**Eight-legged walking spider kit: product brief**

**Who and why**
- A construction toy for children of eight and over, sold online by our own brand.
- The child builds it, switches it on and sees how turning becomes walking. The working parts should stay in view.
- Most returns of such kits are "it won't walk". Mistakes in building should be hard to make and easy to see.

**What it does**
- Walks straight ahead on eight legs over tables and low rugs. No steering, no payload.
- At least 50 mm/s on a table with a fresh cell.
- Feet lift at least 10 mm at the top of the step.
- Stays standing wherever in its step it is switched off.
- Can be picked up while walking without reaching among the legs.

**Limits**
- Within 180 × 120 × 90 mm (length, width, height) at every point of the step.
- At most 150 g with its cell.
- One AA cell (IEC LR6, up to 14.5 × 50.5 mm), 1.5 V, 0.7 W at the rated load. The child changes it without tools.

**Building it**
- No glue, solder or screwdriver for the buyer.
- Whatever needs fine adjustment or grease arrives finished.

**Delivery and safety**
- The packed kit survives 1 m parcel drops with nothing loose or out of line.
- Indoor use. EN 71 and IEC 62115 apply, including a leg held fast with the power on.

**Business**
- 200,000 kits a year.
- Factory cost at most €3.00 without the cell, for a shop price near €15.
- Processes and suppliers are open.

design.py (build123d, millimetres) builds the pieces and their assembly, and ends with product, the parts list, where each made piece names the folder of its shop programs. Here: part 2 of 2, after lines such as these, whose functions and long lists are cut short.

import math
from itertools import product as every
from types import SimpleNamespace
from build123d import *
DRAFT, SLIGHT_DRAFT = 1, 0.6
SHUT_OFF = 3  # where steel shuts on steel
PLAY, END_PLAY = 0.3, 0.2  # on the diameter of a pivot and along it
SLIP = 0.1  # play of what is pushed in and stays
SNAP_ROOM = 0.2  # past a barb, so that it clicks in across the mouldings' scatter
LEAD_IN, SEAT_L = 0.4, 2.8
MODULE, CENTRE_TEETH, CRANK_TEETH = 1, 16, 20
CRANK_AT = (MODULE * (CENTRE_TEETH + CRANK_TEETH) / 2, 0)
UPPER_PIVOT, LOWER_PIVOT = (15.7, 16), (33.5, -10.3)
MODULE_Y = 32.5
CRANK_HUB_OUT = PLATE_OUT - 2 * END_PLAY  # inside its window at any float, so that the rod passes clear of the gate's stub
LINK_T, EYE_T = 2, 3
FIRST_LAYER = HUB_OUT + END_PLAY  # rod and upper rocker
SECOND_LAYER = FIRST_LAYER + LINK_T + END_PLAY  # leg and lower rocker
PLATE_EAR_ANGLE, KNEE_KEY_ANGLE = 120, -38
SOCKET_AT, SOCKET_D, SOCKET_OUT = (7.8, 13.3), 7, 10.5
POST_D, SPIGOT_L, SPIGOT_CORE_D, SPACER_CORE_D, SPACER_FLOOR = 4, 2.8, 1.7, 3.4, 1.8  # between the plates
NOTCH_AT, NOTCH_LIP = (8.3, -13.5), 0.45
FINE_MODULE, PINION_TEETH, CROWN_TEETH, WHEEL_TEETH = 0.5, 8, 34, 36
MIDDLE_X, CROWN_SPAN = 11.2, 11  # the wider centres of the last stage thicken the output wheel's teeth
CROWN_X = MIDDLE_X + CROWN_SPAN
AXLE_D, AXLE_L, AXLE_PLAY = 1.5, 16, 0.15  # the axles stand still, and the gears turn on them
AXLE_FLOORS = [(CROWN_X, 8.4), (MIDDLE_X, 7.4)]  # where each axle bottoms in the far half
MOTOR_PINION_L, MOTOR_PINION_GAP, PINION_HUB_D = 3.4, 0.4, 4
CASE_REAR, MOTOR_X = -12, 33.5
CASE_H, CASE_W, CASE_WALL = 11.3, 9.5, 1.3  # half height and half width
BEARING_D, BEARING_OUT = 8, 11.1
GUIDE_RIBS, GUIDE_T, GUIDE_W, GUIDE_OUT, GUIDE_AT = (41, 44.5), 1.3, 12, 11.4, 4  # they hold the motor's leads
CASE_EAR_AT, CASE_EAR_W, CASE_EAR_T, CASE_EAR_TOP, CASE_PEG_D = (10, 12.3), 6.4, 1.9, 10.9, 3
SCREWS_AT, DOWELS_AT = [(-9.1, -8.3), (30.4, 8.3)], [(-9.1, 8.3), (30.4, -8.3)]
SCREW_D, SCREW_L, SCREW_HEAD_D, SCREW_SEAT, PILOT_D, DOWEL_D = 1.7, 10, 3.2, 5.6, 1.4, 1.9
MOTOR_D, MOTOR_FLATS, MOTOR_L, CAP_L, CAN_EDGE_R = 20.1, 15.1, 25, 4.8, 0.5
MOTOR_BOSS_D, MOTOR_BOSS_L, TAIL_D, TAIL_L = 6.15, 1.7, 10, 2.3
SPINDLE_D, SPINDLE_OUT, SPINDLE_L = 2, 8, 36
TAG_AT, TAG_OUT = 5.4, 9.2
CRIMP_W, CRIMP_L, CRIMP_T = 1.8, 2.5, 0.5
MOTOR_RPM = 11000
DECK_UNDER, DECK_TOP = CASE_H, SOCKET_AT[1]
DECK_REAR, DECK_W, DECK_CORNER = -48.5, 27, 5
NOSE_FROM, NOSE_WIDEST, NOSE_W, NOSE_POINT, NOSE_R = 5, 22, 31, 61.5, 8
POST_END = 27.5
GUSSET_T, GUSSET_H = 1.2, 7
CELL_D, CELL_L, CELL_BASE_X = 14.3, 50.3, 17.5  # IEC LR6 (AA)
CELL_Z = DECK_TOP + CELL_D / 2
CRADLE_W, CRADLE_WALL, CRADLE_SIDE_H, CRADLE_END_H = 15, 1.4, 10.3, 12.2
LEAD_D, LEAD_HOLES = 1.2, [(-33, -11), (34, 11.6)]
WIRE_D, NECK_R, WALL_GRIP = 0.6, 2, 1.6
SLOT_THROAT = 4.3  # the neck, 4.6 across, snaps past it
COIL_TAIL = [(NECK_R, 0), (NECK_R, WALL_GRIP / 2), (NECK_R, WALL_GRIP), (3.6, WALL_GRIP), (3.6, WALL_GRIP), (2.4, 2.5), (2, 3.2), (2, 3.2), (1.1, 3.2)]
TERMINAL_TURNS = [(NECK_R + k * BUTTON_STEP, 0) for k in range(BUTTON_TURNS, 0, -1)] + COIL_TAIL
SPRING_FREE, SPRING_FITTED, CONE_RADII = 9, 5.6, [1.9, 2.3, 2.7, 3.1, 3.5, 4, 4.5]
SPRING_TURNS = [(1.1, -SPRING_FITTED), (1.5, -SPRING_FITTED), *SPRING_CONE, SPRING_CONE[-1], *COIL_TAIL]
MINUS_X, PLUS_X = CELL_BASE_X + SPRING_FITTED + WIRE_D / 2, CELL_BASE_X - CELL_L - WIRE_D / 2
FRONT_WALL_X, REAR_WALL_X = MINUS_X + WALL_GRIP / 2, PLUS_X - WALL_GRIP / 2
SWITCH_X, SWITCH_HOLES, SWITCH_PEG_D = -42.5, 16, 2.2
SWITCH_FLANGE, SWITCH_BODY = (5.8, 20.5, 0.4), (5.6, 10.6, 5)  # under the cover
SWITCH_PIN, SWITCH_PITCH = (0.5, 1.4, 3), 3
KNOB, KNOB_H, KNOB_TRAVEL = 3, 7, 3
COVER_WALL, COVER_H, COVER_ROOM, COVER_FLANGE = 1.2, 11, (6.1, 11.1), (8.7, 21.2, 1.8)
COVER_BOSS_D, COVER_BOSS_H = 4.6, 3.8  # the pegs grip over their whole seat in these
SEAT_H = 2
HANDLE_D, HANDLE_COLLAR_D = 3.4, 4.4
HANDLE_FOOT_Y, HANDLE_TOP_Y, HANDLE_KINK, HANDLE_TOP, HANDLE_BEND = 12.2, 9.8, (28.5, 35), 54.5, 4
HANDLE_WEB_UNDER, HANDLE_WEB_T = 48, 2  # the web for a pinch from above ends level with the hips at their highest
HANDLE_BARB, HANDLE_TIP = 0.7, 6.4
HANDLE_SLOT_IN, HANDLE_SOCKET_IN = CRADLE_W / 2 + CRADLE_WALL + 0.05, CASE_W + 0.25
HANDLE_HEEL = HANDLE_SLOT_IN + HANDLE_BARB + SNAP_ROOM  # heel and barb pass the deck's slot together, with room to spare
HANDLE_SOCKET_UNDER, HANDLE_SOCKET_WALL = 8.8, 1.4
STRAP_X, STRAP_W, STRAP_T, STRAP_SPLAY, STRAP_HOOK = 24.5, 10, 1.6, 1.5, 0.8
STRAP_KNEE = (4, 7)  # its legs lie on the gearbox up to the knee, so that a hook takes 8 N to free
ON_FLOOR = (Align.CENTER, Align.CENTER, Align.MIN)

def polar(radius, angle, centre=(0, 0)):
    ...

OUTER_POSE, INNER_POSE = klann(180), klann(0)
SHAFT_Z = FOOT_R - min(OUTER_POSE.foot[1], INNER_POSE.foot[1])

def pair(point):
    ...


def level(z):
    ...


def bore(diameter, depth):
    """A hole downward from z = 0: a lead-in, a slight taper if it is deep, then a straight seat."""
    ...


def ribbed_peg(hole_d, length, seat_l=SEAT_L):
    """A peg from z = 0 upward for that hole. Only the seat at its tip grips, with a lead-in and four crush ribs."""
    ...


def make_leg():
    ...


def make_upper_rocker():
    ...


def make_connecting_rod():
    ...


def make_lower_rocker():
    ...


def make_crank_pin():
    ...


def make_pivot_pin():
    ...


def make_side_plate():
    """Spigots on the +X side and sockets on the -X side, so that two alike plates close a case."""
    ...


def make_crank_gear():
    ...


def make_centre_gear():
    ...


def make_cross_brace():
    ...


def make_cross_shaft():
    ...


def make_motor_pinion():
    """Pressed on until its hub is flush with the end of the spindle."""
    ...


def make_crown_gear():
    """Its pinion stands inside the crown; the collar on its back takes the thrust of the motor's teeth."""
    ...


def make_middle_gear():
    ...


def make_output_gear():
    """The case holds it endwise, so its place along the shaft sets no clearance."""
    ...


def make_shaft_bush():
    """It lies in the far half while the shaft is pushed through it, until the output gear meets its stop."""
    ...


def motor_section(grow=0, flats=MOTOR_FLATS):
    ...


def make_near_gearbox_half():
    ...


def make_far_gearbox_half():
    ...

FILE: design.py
# ---- Deck and what it carries

def make_deck():
    wall_y = CRADLE_W / 2 + CRADLE_WALL
    cradle_l, cradle_x = FRONT_WALL_X - REAR_WALL_X, (FRONT_WALL_X + REAR_WALL_X) / 2
    socket_mouth = MODULE_Y - SOCKET_OUT
    with BuildPart() as deck:
        with BuildSketch(level(DECK_UNDER)) as outline:
            with BuildLine():
                Polyline((DECK_REAR, 0), (DECK_REAR, DECK_W / 2), (NOSE_FROM, DECK_W / 2))
                ThreePointArc((NOSE_FROM, DECK_W / 2), (NOSE_WIDEST, NOSE_W / 2), (NOSE_POINT, 0))
                mirror(about=Plane.XZ)
            make_face()
            fillet(outline.vertices().group_by(Axis.X)[0].filter_by(lambda v: abs(v.Y) > 1), DECK_CORNER)
            fillet(outline.vertices().sort_by(Axis.X)[-1], NOSE_R)
        extrude(amount=DECK_TOP - DECK_UNDER)
        draft(deck.faces().filter_by(Axis.Z, reverse=True), level(DECK_TOP).reverse(), DRAFT)
        # Sockets for the handle's feet, open towards the gearbox
        for start, wall, taper, mode in ((HANDLE_SOCKET_IN, HANDLE_SOCKET_WALL, DRAFT, Mode.ADD), (HANDLE_SLOT_IN, 0, -SLIGHT_DRAFT, Mode.SUBTRACT)):
            end = HANDLE_FOOT_Y + HANDLE_D / 2 + wall
            with BuildSketch(level(DECK_TOP).reverse()):
                with GridLocations(0, start + end, 1, 2):
                    RectangleRounded(HANDLE_D + SLIP + 2 * wall, end - start, 0.1 + wall)
            extrude(amount=DECK_TOP - HANDLE_SOCKET_UNDER, taper=taper, mode=mode)
        # Slots for the strap and the knob, holes for the leads
        with BuildSketch(level(DECK_UNDER)):
            with Locations((STRAP_X, 0)):
                with GridLocations(0, 2 * (CASE_W + SLIP) + STRAP_SPLAY + STRAP_T, 1, 2):
                    Rectangle(STRAP_W + PLAY, STRAP_SPLAY + STRAP_T)
            with Locations(*LEAD_HOLES):
                Circle(LEAD_D / 2 + 0.4)
            with Locations((SWITCH_X, 0)):
                RectangleRounded(KNOB + 0.8, KNOB + KNOB_TRAVEL + 0.8, 0.4)
        extrude(amount=DECK_TOP - DECK_UNDER, mode=Mode.SUBTRACT)
        # Cell cradle, with a keyhole for a terminal in each end wall
        for grow, taper, mode in ((CRADLE_WALL, SLIGHT_DRAFT, Mode.ADD), (-CRADLE_WALL, -SLIGHT_DRAFT, Mode.SUBTRACT)):
            with BuildSketch(level(DECK_TOP)):
                with Locations((cradle_x, 0)):
                    Rectangle(cradle_l + grow, CRADLE_W + CRADLE_WALL + grow)
            extrude(amount=CRADLE_END_H, taper=taper, mode=mode)
        with Locations((cradle_x, 0, DECK_TOP + CRADLE_SIDE_H)):
            Box(cradle_l - 6, DECK_W, CRADLE_END_H, align=ON_FLOOR, mode=Mode.SUBTRACT)
        with BuildSketch(Plane.YZ.offset(cradle_x)):
            with Locations((0, CELL_Z)):
                slot_r = NECK_R + WIRE_D / 2 + 0.05
                Circle(slot_r)
                side = [(SLOT_THROAT / 2, 0), (SLOT_THROAT / 2, NECK_R - LEAD_IN), (slot_r + 0.7, CELL_D / 2)]
                Polygon(*side, *[(-y, z) for y, z in reversed(side)], align=None)
        extrude(amount=cradle_l, both=True, mode=Mode.SUBTRACT)
        # Posts for the leg modules; the gussets end against the sockets
        for x, way in every((SOCKET_AT[0], -SOCKET_AT[0]), (1, -1)):
            with Locations(Plane((x, way * (wall_y - 0.5), DECK_TOP), x_dir=(1, 0, 0), z_dir=(0, way, 0))):
                add(ribbed_peg(POST_D, POST_END - wall_y + 0.5))
            with BuildSketch(level(DECK_TOP)):
                with Locations((x, way * (socket_mouth + wall_y - 0.7) / 2)):
                    Rectangle(GUSSET_T + 0.1, socket_mouth - wall_y + 0.7)
            gusset = extrude(amount=GUSSET_H, taper=SLIGHT_DRAFT, mode=Mode.PRIVATE)
            add(split(gusset, Plane((x, way * wall_y, DECK_TOP + GUSSET_H), z_dir=(0, way * (GUSSET_H - 2.8), socket_mouth - wall_y)), Keep.BOTTOM, mode=Mode.PRIVATE))
        # Underneath: the switch's seat, and pegs for its cover and for the gearbox, ribbed down to their roots so that they leave the mould
        for wall, taper, mode in ((COVER_WALL, DRAFT, Mode.ADD), (0, 0, Mode.SUBTRACT)):
            with BuildSketch(level(DECK_UNDER).reverse()):
                with Locations((SWITCH_X, 0)):
                    RectangleRounded(COVER_FLANGE[0] + PLAY + 2 * wall, COVER_FLANGE[1] + PLAY + 2 * wall, 3 + wall)
            extrude(amount=SEAT_H, taper=taper, mode=mode)
        for x, y, diameter, length in ((SWITCH_X, SWITCH_HOLES / 2, SWITCH_PEG_D, SWITCH_FLANGE[2] + COVER_BOSS_H), (*CASE_EAR_AT, CASE_PEG_D, SEAT_L)):
            with Locations(*[Location((x, way * y, DECK_UNDER), (180, 0, 0)) for way in (1, -1)]):
                add(ribbed_peg(diameter, length, seat_l=length))
    return deck.part


def make_handle():
    """Drawn flat: X across the deck, Y up."""
    collar_top, catch, outside = DECK_TOP + 2.5, HANDLE_SOCKET_UNDER - SNAP_ROOM, HANDLE_FOOT_Y + HANDLE_D / 2
    half = [(HANDLE_FOOT_Y, collar_top), (HANDLE_FOOT_Y, HANDLE_KINK[0]), (HANDLE_TOP_Y, HANDLE_KINK[1]), (HANDLE_TOP_Y, HANDLE_TOP)]
    with BuildPart() as handle:
        with BuildLine():
            FilletPolyline(*half, *[(-x, y) for x, y in reversed(half)], radius=HANDLE_BEND)
        with BuildSketch(Plane((*half[0], 0), x_dir=(1, 0, 0), z_dir=(0, 1, 0))):
            Circle(HANDLE_D / 2)
        sweep()
        for x in (HANDLE_FOOT_Y, -HANDLE_FOOT_Y):
            with BuildSketch():
                with Locations((x, 0)):
                    Polygon((0, DECK_TOP), (HANDLE_COLLAR_D / 2, DECK_TOP), (HANDLE_COLLAR_D / 2, collar_top - 0.5), (HANDLE_D / 2 + 0.1, collar_top), (0, collar_top), align=None)
            revolve(axis=Axis((x, 0, 0), (0, 1, 0)))
        with BuildSketch():
            Polygon((HANDLE_HEEL, DECK_TOP + LEAD_IN), (HANDLE_HEEL, HANDLE_TIP + 2 * LEAD_IN), (HANDLE_HEEL + LEAD_IN, HANDLE_TIP), (outside - LEAD_IN, HANDLE_TIP),
                    (outside + HANDLE_BARB, catch - LEAD_IN), (outside + HANDLE_BARB, catch), (outside, catch), (outside, DECK_TOP + LEAD_IN), align=None)
            mirror(about=Plane.YZ)
        extrude(amount=HANDLE_D / 2, both=True, taper=SLIGHT_DRAFT)
        # Web under the bar; its other edges end inside the loop's round section
        with BuildSketch():
            with Locations((0, HANDLE_WEB_UNDER)):
                Rectangle(2 * HANDLE_TOP_Y, HANDLE_TOP - 1 - HANDLE_WEB_UNDER, align=(Align.CENTER, Align.MIN))
        extrude(amount=HANDLE_WEB_T / 2, both=True, taper=SLIGHT_DRAFT)
    return handle.part


def make_gearbox_strap():
    """Drawn flat: X across the gearbox, Y up."""
    heel, catch = CASE_W + SLIP / 2, DECK_TOP + SNAP_ROOM
    top = heel + STRAP_SPLAY
    low, high = STRAP_KNEE
    with BuildPart() as strap:
        with BuildSketch() as section:
            Polygon((0, -CASE_H), (0, -CASE_H - STRAP_T), (heel + STRAP_T, -CASE_H - STRAP_T), (heel + STRAP_T, low - LEAD_IN), (top + STRAP_T, high - LEAD_IN),
                    (top + STRAP_T, catch), (top + STRAP_T + STRAP_HOOK, catch), (top + STRAP_T + STRAP_HOOK, catch + 0.5), (top + 1, catch + 3), (top, catch + 3),
                    (top, high), (heel, low), (heel, -CASE_H), align=None)
            mirror(about=Plane.YZ)
            fillet(section.vertices().group_by(Axis.Y)[0], STRAP_T + 0.6)
            fillet(section.vertices().filter_by(lambda v: abs(v.Y + CASE_H) < 0.01), 0.6)
        extrude(amount=STRAP_W / 2, both=True, taper=SLIGHT_DRAFT)
    return strap.part


def cover_room():
    """The room for the switch, the way out for its two leads and the holes for the deck's pegs."""
    with BuildPart() as room:
        with BuildSketch():
            RectangleRounded(*COVER_ROOM, 0.4)
        extrude(amount=COVER_WALL - COVER_H, taper=DRAFT)
        with BuildSketch():
            with Locations((COVER_ROOM[0] / 2 + 0.5, -SWITCH_PITCH / 2)):
                Rectangle(4, SWITCH_PITCH + 2.5 * LEAD_D)
        extrude(amount=COVER_WALL - COVER_H, taper=SHUT_OFF)
        with GridLocations(0, SWITCH_HOLES, 1, 2):
            add(bore(SWITCH_PEG_D, COVER_BOSS_H))
    return room.part


def make_switch_cover():
    """Its flange is at z = 0, and it hangs down over the switch."""
    with BuildPart() as cover:
        with BuildSketch():
            RectangleRounded(COVER_ROOM[0] + 2 * COVER_WALL, COVER_ROOM[1] + 2 * COVER_WALL, 1.6)
        extrude(amount=-COVER_H, taper=DRAFT)
        fillet(cover.edges().group_by(Axis.Z)[0], 1)
        with BuildSketch():
            RectangleRounded(*COVER_FLANGE[:2], 2.9)
        extrude(amount=-COVER_FLANGE[2])
        with BuildSketch():
            with GridLocations(0, SWITCH_HOLES, 1, 2):
                Circle(COVER_BOSS_D / 2)
        extrude(amount=-COVER_BOSS_H, taper=DRAFT)
        add(cover_room(), mode=Mode.SUBTRACT)
    return cover.part


def coiled_wire(turns):
    """Wire wound about Z in half turns."""
    with BuildPart() as wire:
        for k, ((r0, z0), (r1, z1)) in enumerate(zip(turns, turns[1:])):
            way, radius = (-1) ** k, (r0 + r1) / 2
            centre = way * (r0 - radius)
            with BuildSketch(Plane.XZ):
                with Locations((way * r0, z0)):
                    Circle(WIRE_D / 2)
            if z0 == z1:
                revolve(axis=Axis((centre, 0, 0), (0, 0, 1)), revolution_arc=180)
            else:
                sweep(path=Pos(centre, 0, z0) * Rot(0, 0, 180 * k) * Edge.make_helix(2 * (z1 - z0), z1 - z0, radius), is_frenet=True)
    return wire.part


def make_terminal():
    return coiled_wire(TERMINAL_TURNS)


# ---- Bought parts

def make_cell_spring():
    return coiled_wire(SPRING_TURNS)


def make_cell():
    with BuildPart() as cell:
        Cylinder(CELL_D / 2, CELL_L - 1.2, align=ON_FLOOR)
        fillet(cell.edges().filter_by(GeomType.CIRCLE), 0.5)
        Cylinder(2.55, CELL_L, align=ON_FLOOR)
    return cell.part


def make_motor_can():
    with BuildPart() as can:
        extrude(motor_section(), amount=CAP_L - MOTOR_L)
        fillet(can.edges().group_by(Axis.Z)[-1], CAN_EDGE_R)
        Cylinder(MOTOR_BOSS_D / 2, MOTOR_BOSS_L, align=ON_FLOOR)
        # Two tabs are crimped into the end cap
        with Locations(*[(way * (MOTOR_D / 2 - CRIMP_T), 0, CAP_L - MOTOR_L) for way in (1, -1)]):
            Box(CRIMP_T, CRIMP_W, CRIMP_L, align=(Align.CENTER, Align.CENTER, Align.MAX))
        Hole(SPINDLE_D / 2 + 0.02)
    return can.part


def make_motor_cap():
    with BuildPart() as cap:
        with BuildSketch(level(-MOTOR_L)):
            add(motor_section())
            Rectangle(8.5, MOTOR_FLATS / 2 + 1.4, align=(Align.CENTER, Align.MIN))
            with Locations(*pair((MOTOR_D / 2, 0))):
                SlotOverall(3.6, 2, mode=Mode.SUBTRACT)
        extrude(amount=CAP_L)
        with BuildSketch(level(-MOTOR_L)):
            Circle(TAIL_D / 2)
        extrude(amount=-TAIL_L)
        fillet(cap.edges().group_by(Axis.Z)[0], 0.4)
        with Locations((0, 2.5, -MOTOR_L - TAIL_L)):
            Box(3.2, 0.5, TAIL_L, align=ON_FLOOR, mode=Mode.SUBTRACT)
        with Locations(*[(x, TAG_OUT, CAP_L / 2 - MOTOR_L) for x in (TAG_AT, -TAG_AT)]):
            Box(0.4, 2, 2, align=(Align.CENTER, Align.MAX, Align.CENTER))
        Hole(SPINDLE_D / 2 + 0.02)
    return cap.part


def make_motor_shaft():
    with BuildPart() as shaft:
        with Locations((0, 0, SPINDLE_OUT - SPINDLE_L)):
            Cylinder(SPINDLE_D / 2, SPINDLE_L, align=ON_FLOOR)
        chamfer(shaft.edges().filter_by(GeomType.CIRCLE), 0.25)
    return shaft.part


def make_axle():
    with BuildPart() as axle:
        Cylinder(AXLE_D / 2, AXLE_L, align=ON_FLOOR)
        chamfer(axle.edges().filter_by(GeomType.CIRCLE), 0.15)
    return axle.part


def make_case_screw():
    with BuildPart() as screw:
        with BuildSketch(Plane.XZ):
            Polygon((0, -SCREW_L), (0.15, -SCREW_L), (SCREW_D / 2, 0.8 * SCREW_D - SCREW_L), (SCREW_D / 2, 0), (SCREW_HEAD_D / 2, 0),
                    (SCREW_HEAD_D / 2, 0.8), (1.1, 1.4), (0, 1.4), align=None)
        revolve(axis=Axis.Z)
        with BuildSketch(level(1.4)):
            Rectangle(1.8, 0.4)
            Rectangle(0.4, 1.8)
        extrude(amount=-0.8, mode=Mode.SUBTRACT)
    return screw.part


def make_switch_body():
    hanging = (Align.CENTER, Align.CENTER, Align.MAX)
    with BuildPart() as body:
        with BuildSketch():
            RectangleRounded(*SWITCH_FLANGE[:2], 1.5)
            with GridLocations(0, SWITCH_HOLES, 1, 2):
                Circle(SWITCH_PEG_D / 2 + 0.15, mode=Mode.SUBTRACT)
        extrude(amount=-SWITCH_FLANGE[2])
        Box(*SWITCH_BODY, align=hanging)
        with Locations((0, 0, -SWITCH_BODY[2])):
            with GridLocations(0, SWITCH_PITCH, 1, 3):
                Box(*SWITCH_PIN, align=hanging)
        Box(KNOB + 0.1, KNOB + KNOB_TRAVEL, KNOB, align=hanging, mode=Mode.SUBTRACT)
    return body.part


def make_switch_knob():
    with BuildPart() as knob:
        with Locations((0, 0, -KNOB)):
            Box(KNOB, KNOB, KNOB + KNOB_H, align=ON_FLOOR)
        chamfer(knob.edges().group_by(Axis.Z)[-1], 0.3)
    return knob.part


# ---- Where everything stands

def spot(x, y, z):
    """A point, its height counted from the cross shaft."""
    return x, y, SHAFT_Z + z


def upright(at, y, facing, angle=0):
    """The place of a flat piece whose Z looks along facing * Y and whose X rises at that angle."""
    x, z = polar(1, angle)
    return Plane(spot(at[0], y, at[1]), x_dir=(x, 0, z), z_dir=(0, facing, 0)).location


def lengthwise(x, z, facing):
    return Plane(spot(x, 0, z), x_dir=(0, 0, -facing), z_dir=(facing, 0, 0)).location


class Station:
    """One of the eight legs. side: -1 near, 1 far; face: 1 outer, -1 inner; end: 1 front, -1 rear."""

    def __init__(self, number, side, face, end):
        self.number, self.side, self.end, self.facing = number, side, end, side * face
        self.pose = OUTER_POSE if face > 0 else INNER_POSE
        self.crank = f"{SIDES[side]} {ENDS[end]} crank"
        self.name = f"{SIDES[side]} {ENDS[end]} {'outer' if face > 0 else 'inner'}"
        self.plate = f"Side plate-{FACES.index((side, face)) + 1}"
        self.gear = f"Crank gear-{CRANKS.index((side, end)) + 1}"

    def copy(self, piece):
        return f"{piece}-{self.number}"

    def point(self, at, layer):
        return spot(self.end * at[0], self.side * MODULE_Y + self.facing * layer, at[1])

    def place(self, at, layer, angle, facing=None):
        return upright((self.end * at[0], at[1]), self.point(at, layer)[1], facing or self.facing, angle if self.end > 0 else 180 - angle)


SIDES, ENDS = {-1: "near", 1: "far"}, {1: "front", -1: "rear"}
FACES, CRANKS = list(every(SIDES, (1, -1))), list(every(SIDES, ENDS))
STATIONS = [Station(k + 1, *where) for k, where in enumerate(every(SIDES, (1, -1), ENDS))]
ROD_PLANE, LEG_PLANE = FIRST_LAYER + LINK_T / 2, SECOND_LAYER + EYE_T / 2
CRANK_TABS, PIVOT_TABS = [140, 170, 60, 100, 20, 120, 80, 160], [85, 45, 10, 30, 100, 20, 150, 70]

if __name__ == "__main__":
    side_plate, crank_gear, centre_gear = make_side_plate(), make_crank_gear(), make_centre_gear()
    leg, upper_rocker, connecting_rod, lower_rocker = make_leg(), make_upper_rocker(), make_connecting_rod(), make_lower_rocker()
    crank_pin, pivot_pin, axle, case_screw = make_crank_pin(), make_pivot_pin(), make_axle(), make_case_screw()
    across = Plane(spot(0, 0, 0), x_dir=(0, 1, 0), z_dir=(1, 0, 0)).location
    assembly = Compound(children=[
        Pos(spot(0, 0, 0)) * make_deck(),  # Deck-1
        across * make_handle(),  # Handle-1
        Pos(STRAP_X, 0, 0) * across * make_gearbox_strap(),  # Gearbox strap-1
        Pos(spot(0, 0, NOTCH_AT[1])) * make_cross_brace(),  # Cross brace-1
        Pos(spot(SWITCH_X, 0, DECK_UNDER)) * make_switch_body(),  # Switch body-1
        Pos(spot(SWITCH_X, KNOB_TRAVEL / 2, DECK_UNDER)) * make_switch_knob(),  # Switch knob-1
        Pos(spot(SWITCH_X, 0, DECK_UNDER - SWITCH_FLANGE[2])) * make_switch_cover(),  # Switch cover-1
        lengthwise(CELL_BASE_X, CELL_Z, -1) * make_cell(),  # Cell-1
        lengthwise(PLUS_X, CELL_Z, -1) * make_terminal(),  # Terminal-1
        lengthwise(MINUS_X, CELL_Z, 1) * make_cell_spring(),  # Cell spring-1
        upright((0, 0), 0, -1) * make_near_gearbox_half(),  # Near gearbox half-1
        upright((0, 0), 0, 1) * make_far_gearbox_half(),  # Far gearbox half-1
        *[upright(at, SCREW_SEAT, 1) * case_screw for at in SCREWS_AT],  # Case screw
        lengthwise(MOTOR_X, 0, -1) * make_motor_can(),  # Motor can-1
        lengthwise(MOTOR_X, 0, -1) * make_motor_cap(),  # Motor cap-1
        lengthwise(MOTOR_X, 0, -1) * make_motor_shaft(),  # Motor shaft-1
        lengthwise(MOTOR_X - MOTOR_BOSS_L - MOTOR_PINION_GAP, 0, -1) * Rot(Z=180 / PINION_TEETH) * make_motor_pinion(),  # Motor pinion-1
        upright((CROWN_X, 0), 0, 1) * make_crown_gear(),  # Crown gear-1
        upright((MIDDLE_X, 0), 0, -1) * make_middle_gear(),  # Middle gear-1
        *[upright((x, 0), floor, -1) * axle for x, floor in AXLE_FLOORS],  # Axle
        upright((0, 0), 0, -1) * make_output_gear(),  # Output gear-1
        upright((0, 0), 0, 1) * make_shaft_bush(),  # Shaft bush-1
        upright((0, 0), 0, -1) * make_cross_shaft(),  # Cross shaft-1
        *[upright((0, 0), side * MODULE_Y, side * face, 90 + 90 * side * face) * side_plate for side, face in FACES],  # Side plate
        *[upright((0, 0), side * MODULE_Y, -side) * centre_gear for side in SIDES],  # Centre gear
        *[upright((end * CRANK_AT[0], 0), side * MODULE_Y, side) * crank_gear for side, end in CRANKS],  # Crank gear
        *[s.place(s.pose.hip, LEG_PLANE, s.pose.leg, -s.end) * leg for s in STATIONS],  # Leg
        *[s.place(UPPER_PIVOT, FIRST_LAYER, s.pose.upper) * upper_rocker for s in STATIONS],  # Upper rocker
        *[s.place(s.pose.pin, FIRST_LAYER, s.pose.rod) * connecting_rod for s in STATIONS],  # Connecting rod
        *[s.place(LOWER_PIVOT, LEG_PLANE, s.pose.lower) * lower_rocker for s in STATIONS],  # Lower rocker
        *[s.place(s.pose.pin, CRANK_HUB_OUT, tab) * crank_pin for s, tab in zip(STATIONS, CRANK_TABS)],  # Crank pin
        *[s.place(LOWER_PIVOT, SECOND_LAYER - END_PLAY, tab) * pivot_pin for s, tab in zip(STATIONS, PIVOT_TABS)],  # Pivot pin
    ])

    BLUE, SMOKE, GREEN = "translucent #4f43dc plastic", "translucent #6e6268 plastic", "#6fd42a plastic"
    MOTOR, SWITCH = "brushed DC motor 130, 1.5 V, 0.18 A and 11000 rpm free, 1.2 mN m stall, 8 mm shaft", "slide switch SPDT 12 V 1.5 A"
    SPUR_RATIO, CROWN_RATIO = WHEEL_TEETH / PINION_TEETH, CROWN_TEETH / PINION_TEETH
    Y, NEAR = [0, 1, 0], [0, -1, 0]

    def made(material, finish, *names, **more):
        return {name: {"folder": name.lower().replace(" ", "_"), "material": material, "finish": finish, **more} for name in names}

    def hinge(name, on, at, axis=Y, moves=None):
        return {"name": name, "type": "hinge", "on": on, "moves": moves or name, "at": at, "axis": axis}

    def put(copies, way=None, travel=None, **more):
        return {"put": copies.split(", "), **({"from": way, "travel": travel} if way else {}), **more}

    def leg_joints(s):
        return [hinge(f"{s.name} crank pin", s.crank, s.point(s.pose.pin, ROD_PLANE), moves=f"{s.name} rod"),
                hinge(f"{s.name} lower pivot", "frame", s.point(LOWER_PIVOT, LEG_PLANE), moves=f"{s.name} lower rocker"),
                hinge(f"{s.name} upper pivot", "frame", s.point(UPPER_PIVOT, ROD_PLANE), moves=f"{s.name} upper rocker"),
                hinge(f"{s.name} hip", f"{s.name} upper rocker", s.point(s.pose.hip, LEG_PLANE), moves=f"{s.name} leg")]

    def bayonet(s, copy, at, angle, way):
        """Pushed in with ears and keyways in line, then turned to its place."""
        return put(copy, [0, way * s.facing, 0], 8, turn={"at": s.point(at, LEG_PLANE), "axis": [0, -s.end, 0], "angle": angle})

    def leg_steps(s):
        p, out = s.pose, [0, s.facing, 0]
        return [{"group": f"{s.name} linkage", "steps": [
                    put(s.copy("Leg")),
                    bayonet(s, s.copy("Upper rocker"), p.hip, p.leg - p.upper, -1),
                    bayonet(s, s.copy("Connecting rod"), p.knee, p.leg + KNEE_KEY_ANGLE + 180 - p.rod, -1),
                    bayonet(s, s.copy("Lower rocker"), p.elbow, p.rod - p.lower, 1)]},
                bayonet(s, f"@{s.name} linkage", UPPER_PIVOT, PLATE_EAR_ANGLE - p.upper, 1),
                put(f"{s.copy('Pivot pin')}, {s.copy('Crank pin')}", out, 16)]

    def module_steps(side):
        n = list(SIDES).index(side)
        out = [0, side, 0]
        return [{"group": f"{SIDES[side]} leg module", "steps": [
                    put(f"Side plate-{2 * n + 2}"),
                    put(f"Crank gear-{2 * n + 1}, Crank gear-{2 * n + 2}", out, 18),
                    put(f"Centre gear-{n + 1}", out, 18),  # its arrows meet the crank gears'
                    put(f"Side plate-{2 * n + 1}", out, 15),
                    *[step for s in STATIONS if s.side == side for step in leg_steps(s)]]},
                put(f"@{SIDES[side]} leg module", out, 32)]

    def lead(colour, *points):
        return {"d": LEAD_D, "finish": f"{colour} plastic", "through": [["frame", spot(*at), way] for at, way in points]}

    pin_z = DECK_UNDER - SWITCH_BODY[2] - SWITCH_PIN[2] + 0.8
    tag_x = MOTOR_X + MOTOR_L - CAP_L / 2
    eye_r, eye_z = COIL_TAIL[-2]
    lead_y, lead_z = CASE_W + (LEAD_D + SLIP) / 2, STRAP_KNEE[1] + 1  # the strap holds the long lead to the gearbox, clear of the inner crank pins
    under_handle = (BEARING_D / 2 + HANDLE_TIP) / 2
    product = {
        "name": "Eight-legged walking spider robot toy kit",
        "yearly": 200000,
        "pieces": {
            **made("ABS", BLUE, "Deck", "Handle", "Gearbox strap", "Cross brace", "Switch cover", "Side plate", "Centre gear", "Crank gear", "Crank pin", "Pivot pin"),
            **made("ABS", SMOKE, "Leg", "Upper rocker", "Connecting rod", "Lower rocker"),
            **made("ABS", "clear", "Near gearbox half", "Far gearbox half"),
            **made("acetal (POM)", GREEN, "Crown gear", "Output gear"),
            **made("PA6", GREEN, "Middle gear"),
            **made("PA6", "white plastic", "Motor pinion"),
            **made("acetal (POM)", "white plastic", "Shaft bush"),
            **made("steel C45", "nickel", "Cross shaft"),  # free of lead, as a child can touch its ends
            **made("spring steel", "nickel", "Terminal", flexible=True),
            "Cell spring": {"bought": f"conical battery spring for AA, with eye, wire {WIRE_D}, free length {SPRING_FREE}, 1.5 N/mm",
                            "material": "spring steel", "finish": "nickel", "flexible": True},
            "Axle": {"bought": "ISO2338 1.5x16"},
            "Case screw": {"bought": "TAPPING 1.7x10"},
            "Cell": {"bought": "CELL AA", "finish": "black plastic", "grams": 23},
            "Motor can": {"bought": MOTOR, "material": "steel", "finish": "zinc steel", "grams": 14.5},
            "Motor cap": {"bought": MOTOR, "material": "PA6", "finish": "white plastic", "grams": 1.5},
            "Motor shaft": {"bought": MOTOR, "material": "steel", "finish": "steel", "grams": 1},
            "Switch body": {"bought": SWITCH, "material": "steel", "finish": "blackened steel", "grams": 0.9},
            "Switch knob": {"bought": SWITCH, "material": "PA6", "finish": "black plastic", "grams": 0.1},
        },
        "bodies": {
            "frame": ["Deck-1"],
            "switch": ["Switch knob-1"],
            "motor rotor": ["Motor shaft-1", "Motor pinion-1"],
            "crown gear": ["Crown gear-1"],
            "middle gear": ["Middle gear-1"],
            "cross shaft": ["Cross shaft-1", "Output gear-1", "Shaft bush-1", "Centre gear-1", "Centre gear-2"],
            **{s.crank: [s.gear] + [t.copy("Crank pin") for t in STATIONS if t.crank == s.crank] for s in STATIONS},
            **{f"{s.name} {link}": [s.copy(piece)] for s in STATIONS
               for link, piece in (("rod", "Connecting rod"), ("lower rocker", "Lower rocker"), ("upper rocker", "Upper rocker"), ("leg", "Leg"))},
        },
        "joins": [
            ["Motor pinion-1", "Motor shaft-1", "press"],
            *[[f"Axle-{k}", f"{half} gearbox half-1", "press"] for k in (1, 2) for half in ("Far", "Near")],
            ["Output gear-1", "Cross shaft-1", "press"], ["Shaft bush-1", "Cross shaft-1", "press"],
            ["Near gearbox half-1", "Deck-1", "press"], ["Far gearbox half-1", "Deck-1", "press"], ["Switch cover-1", "Deck-1", "press"],
            ["Gearbox strap-1", "Deck-1", "snap"], ["Handle-1", "Deck-1", "snap"],
            ["Cell-1", "Deck-1", "rests"],  # the spring also clamps the cell endwise against the plus terminal
            ["Terminal-1", "Deck-1", "clamp"], ["Cell spring-1", "Deck-1", "clamp"],
            ["Side plate-1", "Side plate-2", "press"], ["Side plate-3", "Side plate-4", "press"],
            ["Side plate-2", "Deck-1", "press"], ["Side plate-4", "Deck-1", "press"],
            ["Cross brace-1", "Side plate-1", "snap"], ["Cross brace-1", "Side plate-3", "snap"],  # the outer plates; its rings keep the cases on the posts
            *[[s.copy("Crank pin"), s.gear, "press"] for s in STATIONS],
            *[[s.copy("Pivot pin"), s.plate, "press"] for s in STATIONS],
        ],
        # The legs' hinges have no ranges of their own: the linkage swings each rocker through about 40 degrees
        "joints": [
            hinge("cross shaft", "frame", spot(0, 0, 0)),
            hinge("middle gear", "frame", spot(MIDDLE_X, 0, 0)),
            hinge("crown gear", "frame", spot(CROWN_X, 0, 0)),
            hinge("motor rotor", "frame", spot(MOTOR_X, 0, 0), [1, 0, 0]),
            *[hinge(f"{SIDES[side]} {ENDS[end]} crank", "frame", spot(end * CRANK_AT[0], side * MODULE_Y, 0)) for side, end in CRANKS],
            *[joint for s in STATIONS for joint in leg_joints(s)],
            {"name": "switch", "type": "slide", "on": "frame", "moves": "switch", "at": spot(SWITCH_X, KNOB_TRAVEL / 2, DECK_UNDER), "axis": [0, -1, 0],
             "range": [0, KNOB_TRAVEL], "holds_by": ["Switch knob-1", "Switch body-1"]},
        ],
        "springs": [{"copy": "Cell spring-1", "from": ["frame", spot(MINUS_X - SPRING_FITTED, 0, CELL_Z)], "to": ["frame", spot(MINUS_X, 0, CELL_Z)]}],
        "stops": [{"joint": "switch", "at": at, "between": ["Switch knob-1", "Switch body-1"]} for at in (0, KNOB_TRAVEL)],
        "loops": [{"between": [f"{s.name} rod", f"{s.name} {link}"], "at": s.point(at, LEG_PLANE), "axis": Y}
                  for s in STATIONS for link, at in (("lower rocker", s.pose.elbow), ("leg", s.pose.knee))],
        "couples": [
            {"follows": "middle gear", "drive": "cross shaft", "ratio": -SPUR_RATIO, "between": ["Middle gear-1", "Output gear-1"]},
            {"follows": "crown gear", "drive": "middle gear", "ratio": -SPUR_RATIO, "between": ["Crown gear-1", "Middle gear-1"]},
            {"follows": "motor rotor", "drive": "crown gear", "ratio": -CROWN_RATIO, "between": ["Motor pinion-1", "Crown gear-1"]},
            *[{"follows": f"{SIDES[side]} {ENDS[end]} crank", "drive": "cross shaft", "ratio": -CENTRE_TEETH / CRANK_TEETH,
               "between": [f"Crank gear-{k + 1}", f"Centre gear-{k // 2 + 1}"]} for k, (side, end) in enumerate(CRANKS)],
        ],
        # Walking asks about 0.016 N m at its peak; "peak" is the stall torque after the gears' losses, "speed" that with no load
        "drives": [{"joint": "cross shaft", "by": ["Motor can-1", "Motor shaft-1"], "rated": 0.018, "peak": 0.07,
                    "speed": round(6 * MOTOR_RPM / (CROWN_RATIO * SPUR_RATIO**2))}],

        # One rail: the AA cell, 1.5 V; 0.18 A free, 0.46 A at the rated torque and 1.25 A at stall, through the 1.5 A switch and leads of 0.14 mm2.
        # Plus terminal, short red lead, slide switch, long red lead, motor, black lead, cell spring. The switch is the only stop.
        # The leads come soldered to the motor and the switch; the builder threads the two free ends through the deck and the terminals' eyes, and twists them.
        "cables": [
            lead("red", ((PLUS_X - eye_z, -eye_r, CELL_Z), [0, -1, 0]), ((-35.8, -8.5, 19.8), [0.3, -1, -0.4]),
                 ((*LEAD_HOLES[0], DECK_TOP + 1), [0, 0, -1]), ((*LEAD_HOLES[0], DECK_UNDER - 1), [0, 0, -1]), ((-32, -6.5, 4.5), [-0.2, 1, -0.3]),
                 ((-37.5, -SWITCH_PITCH, pin_z), [-1, 0, 0]), ((SWITCH_X + SWITCH_PIN[0] / 2, -SWITCH_PITCH, pin_z), [-1, 0, 0])),
            lead("red", ((SWITCH_X + SWITCH_PIN[0] / 2, 0, pin_z), [1, 0, 0]), ((-36, 0, pin_z), [1, 0, 0]),
                 *[((x, lead_y, z), [1, 0, 0]) for x, z in ((-14, under_handle), (4, under_handle), (STRAP_X - STRAP_W / 2 - 1, lead_z), (STRAP_X + STRAP_W / 2, lead_z),
                                                            (GUIDE_RIBS[0] - 1, GUIDE_AT), (GUIDE_RIBS[1] + 1, GUIDE_AT))],
                 ((tag_x, TAG_OUT, TAG_AT), [1, -0.2, 0])),
            lead("black", ((tag_x, TAG_OUT, -TAG_AT), [-1, 0.2, 0]), *[((x, lead_y, -GUIDE_AT), [-1, 0, 0]) for x in (GUIDE_RIBS[1] + 1, GUIDE_RIBS[0] - 1)],
                 ((34.3, 12.2, 2.5), [-0.1, 0, 1]), ((*LEAD_HOLES[1], DECK_UNDER - 1), [0, 0, 1]),
                 ((*LEAD_HOLES[1], DECK_TOP + 1), [0, 0, 1]), ((MINUS_X + eye_z, eye_r, CELL_Z), [-0.4, -1, 0])),
        ],
        "order": [
            put("Deck-1"),
            put("Handle-1", [0, 0, 1], 20),
            {"group": "gearbox", "steps": [
                put("Far gearbox half-1"),
                put("Axle-1, Axle-2", NEAR, 12),
                put("Shaft bush-1", NEAR, 16),
                put("Crown gear-1", NEAR, 14),
                {"group": "motor", "steps": [put("Motor can-1, Motor cap-1, Motor shaft-1"), put("Motor pinion-1", [-1, 0, 0], 8)]},
                put("@motor", NEAR, 22),
                put("Middle gear-1", NEAR, 12),
                {"group": "output shaft", "steps": [put("Cross shaft-1"), put("Output gear-1", NEAR, 40)]},
                put("@output shaft", NEAR, 55),
                put("Near gearbox half-1", NEAR, 42),
                put("Case screw-1, Case screw-2", Y, 16)]},
            put("@gearbox", [0, 0, -1], 8),
            put("Gearbox strap-1", [0, 0, -1], 30),
            put("Switch body-1, Switch knob-1", [0, 0, -1], 12),
            put("Switch cover-1", [0, 0, -1], 12),
            put("Terminal-1, Cell spring-1", [0, 0, 1], 12),
            *module_steps(-1), *module_steps(1),
            put("Cross brace-1", [0, 0, -1], 6),
            put("Cell-1", path=[[0, 0, 13], [-55, 0, 0]]),
        ],
        "show": [{"move": {"switch": KNOB_TRAVEL}, "seconds": 0.5}, {"move": {"cross shaft": 2250}, "seconds": 5, "steady": True}, {"move": {"switch": 0}, "seconds": 0.5}],
        "spec": {"size": [155, 110, 85], "grams": 133, "volts": 1.5, "watts": 0.7, "use": "toy"},
    }
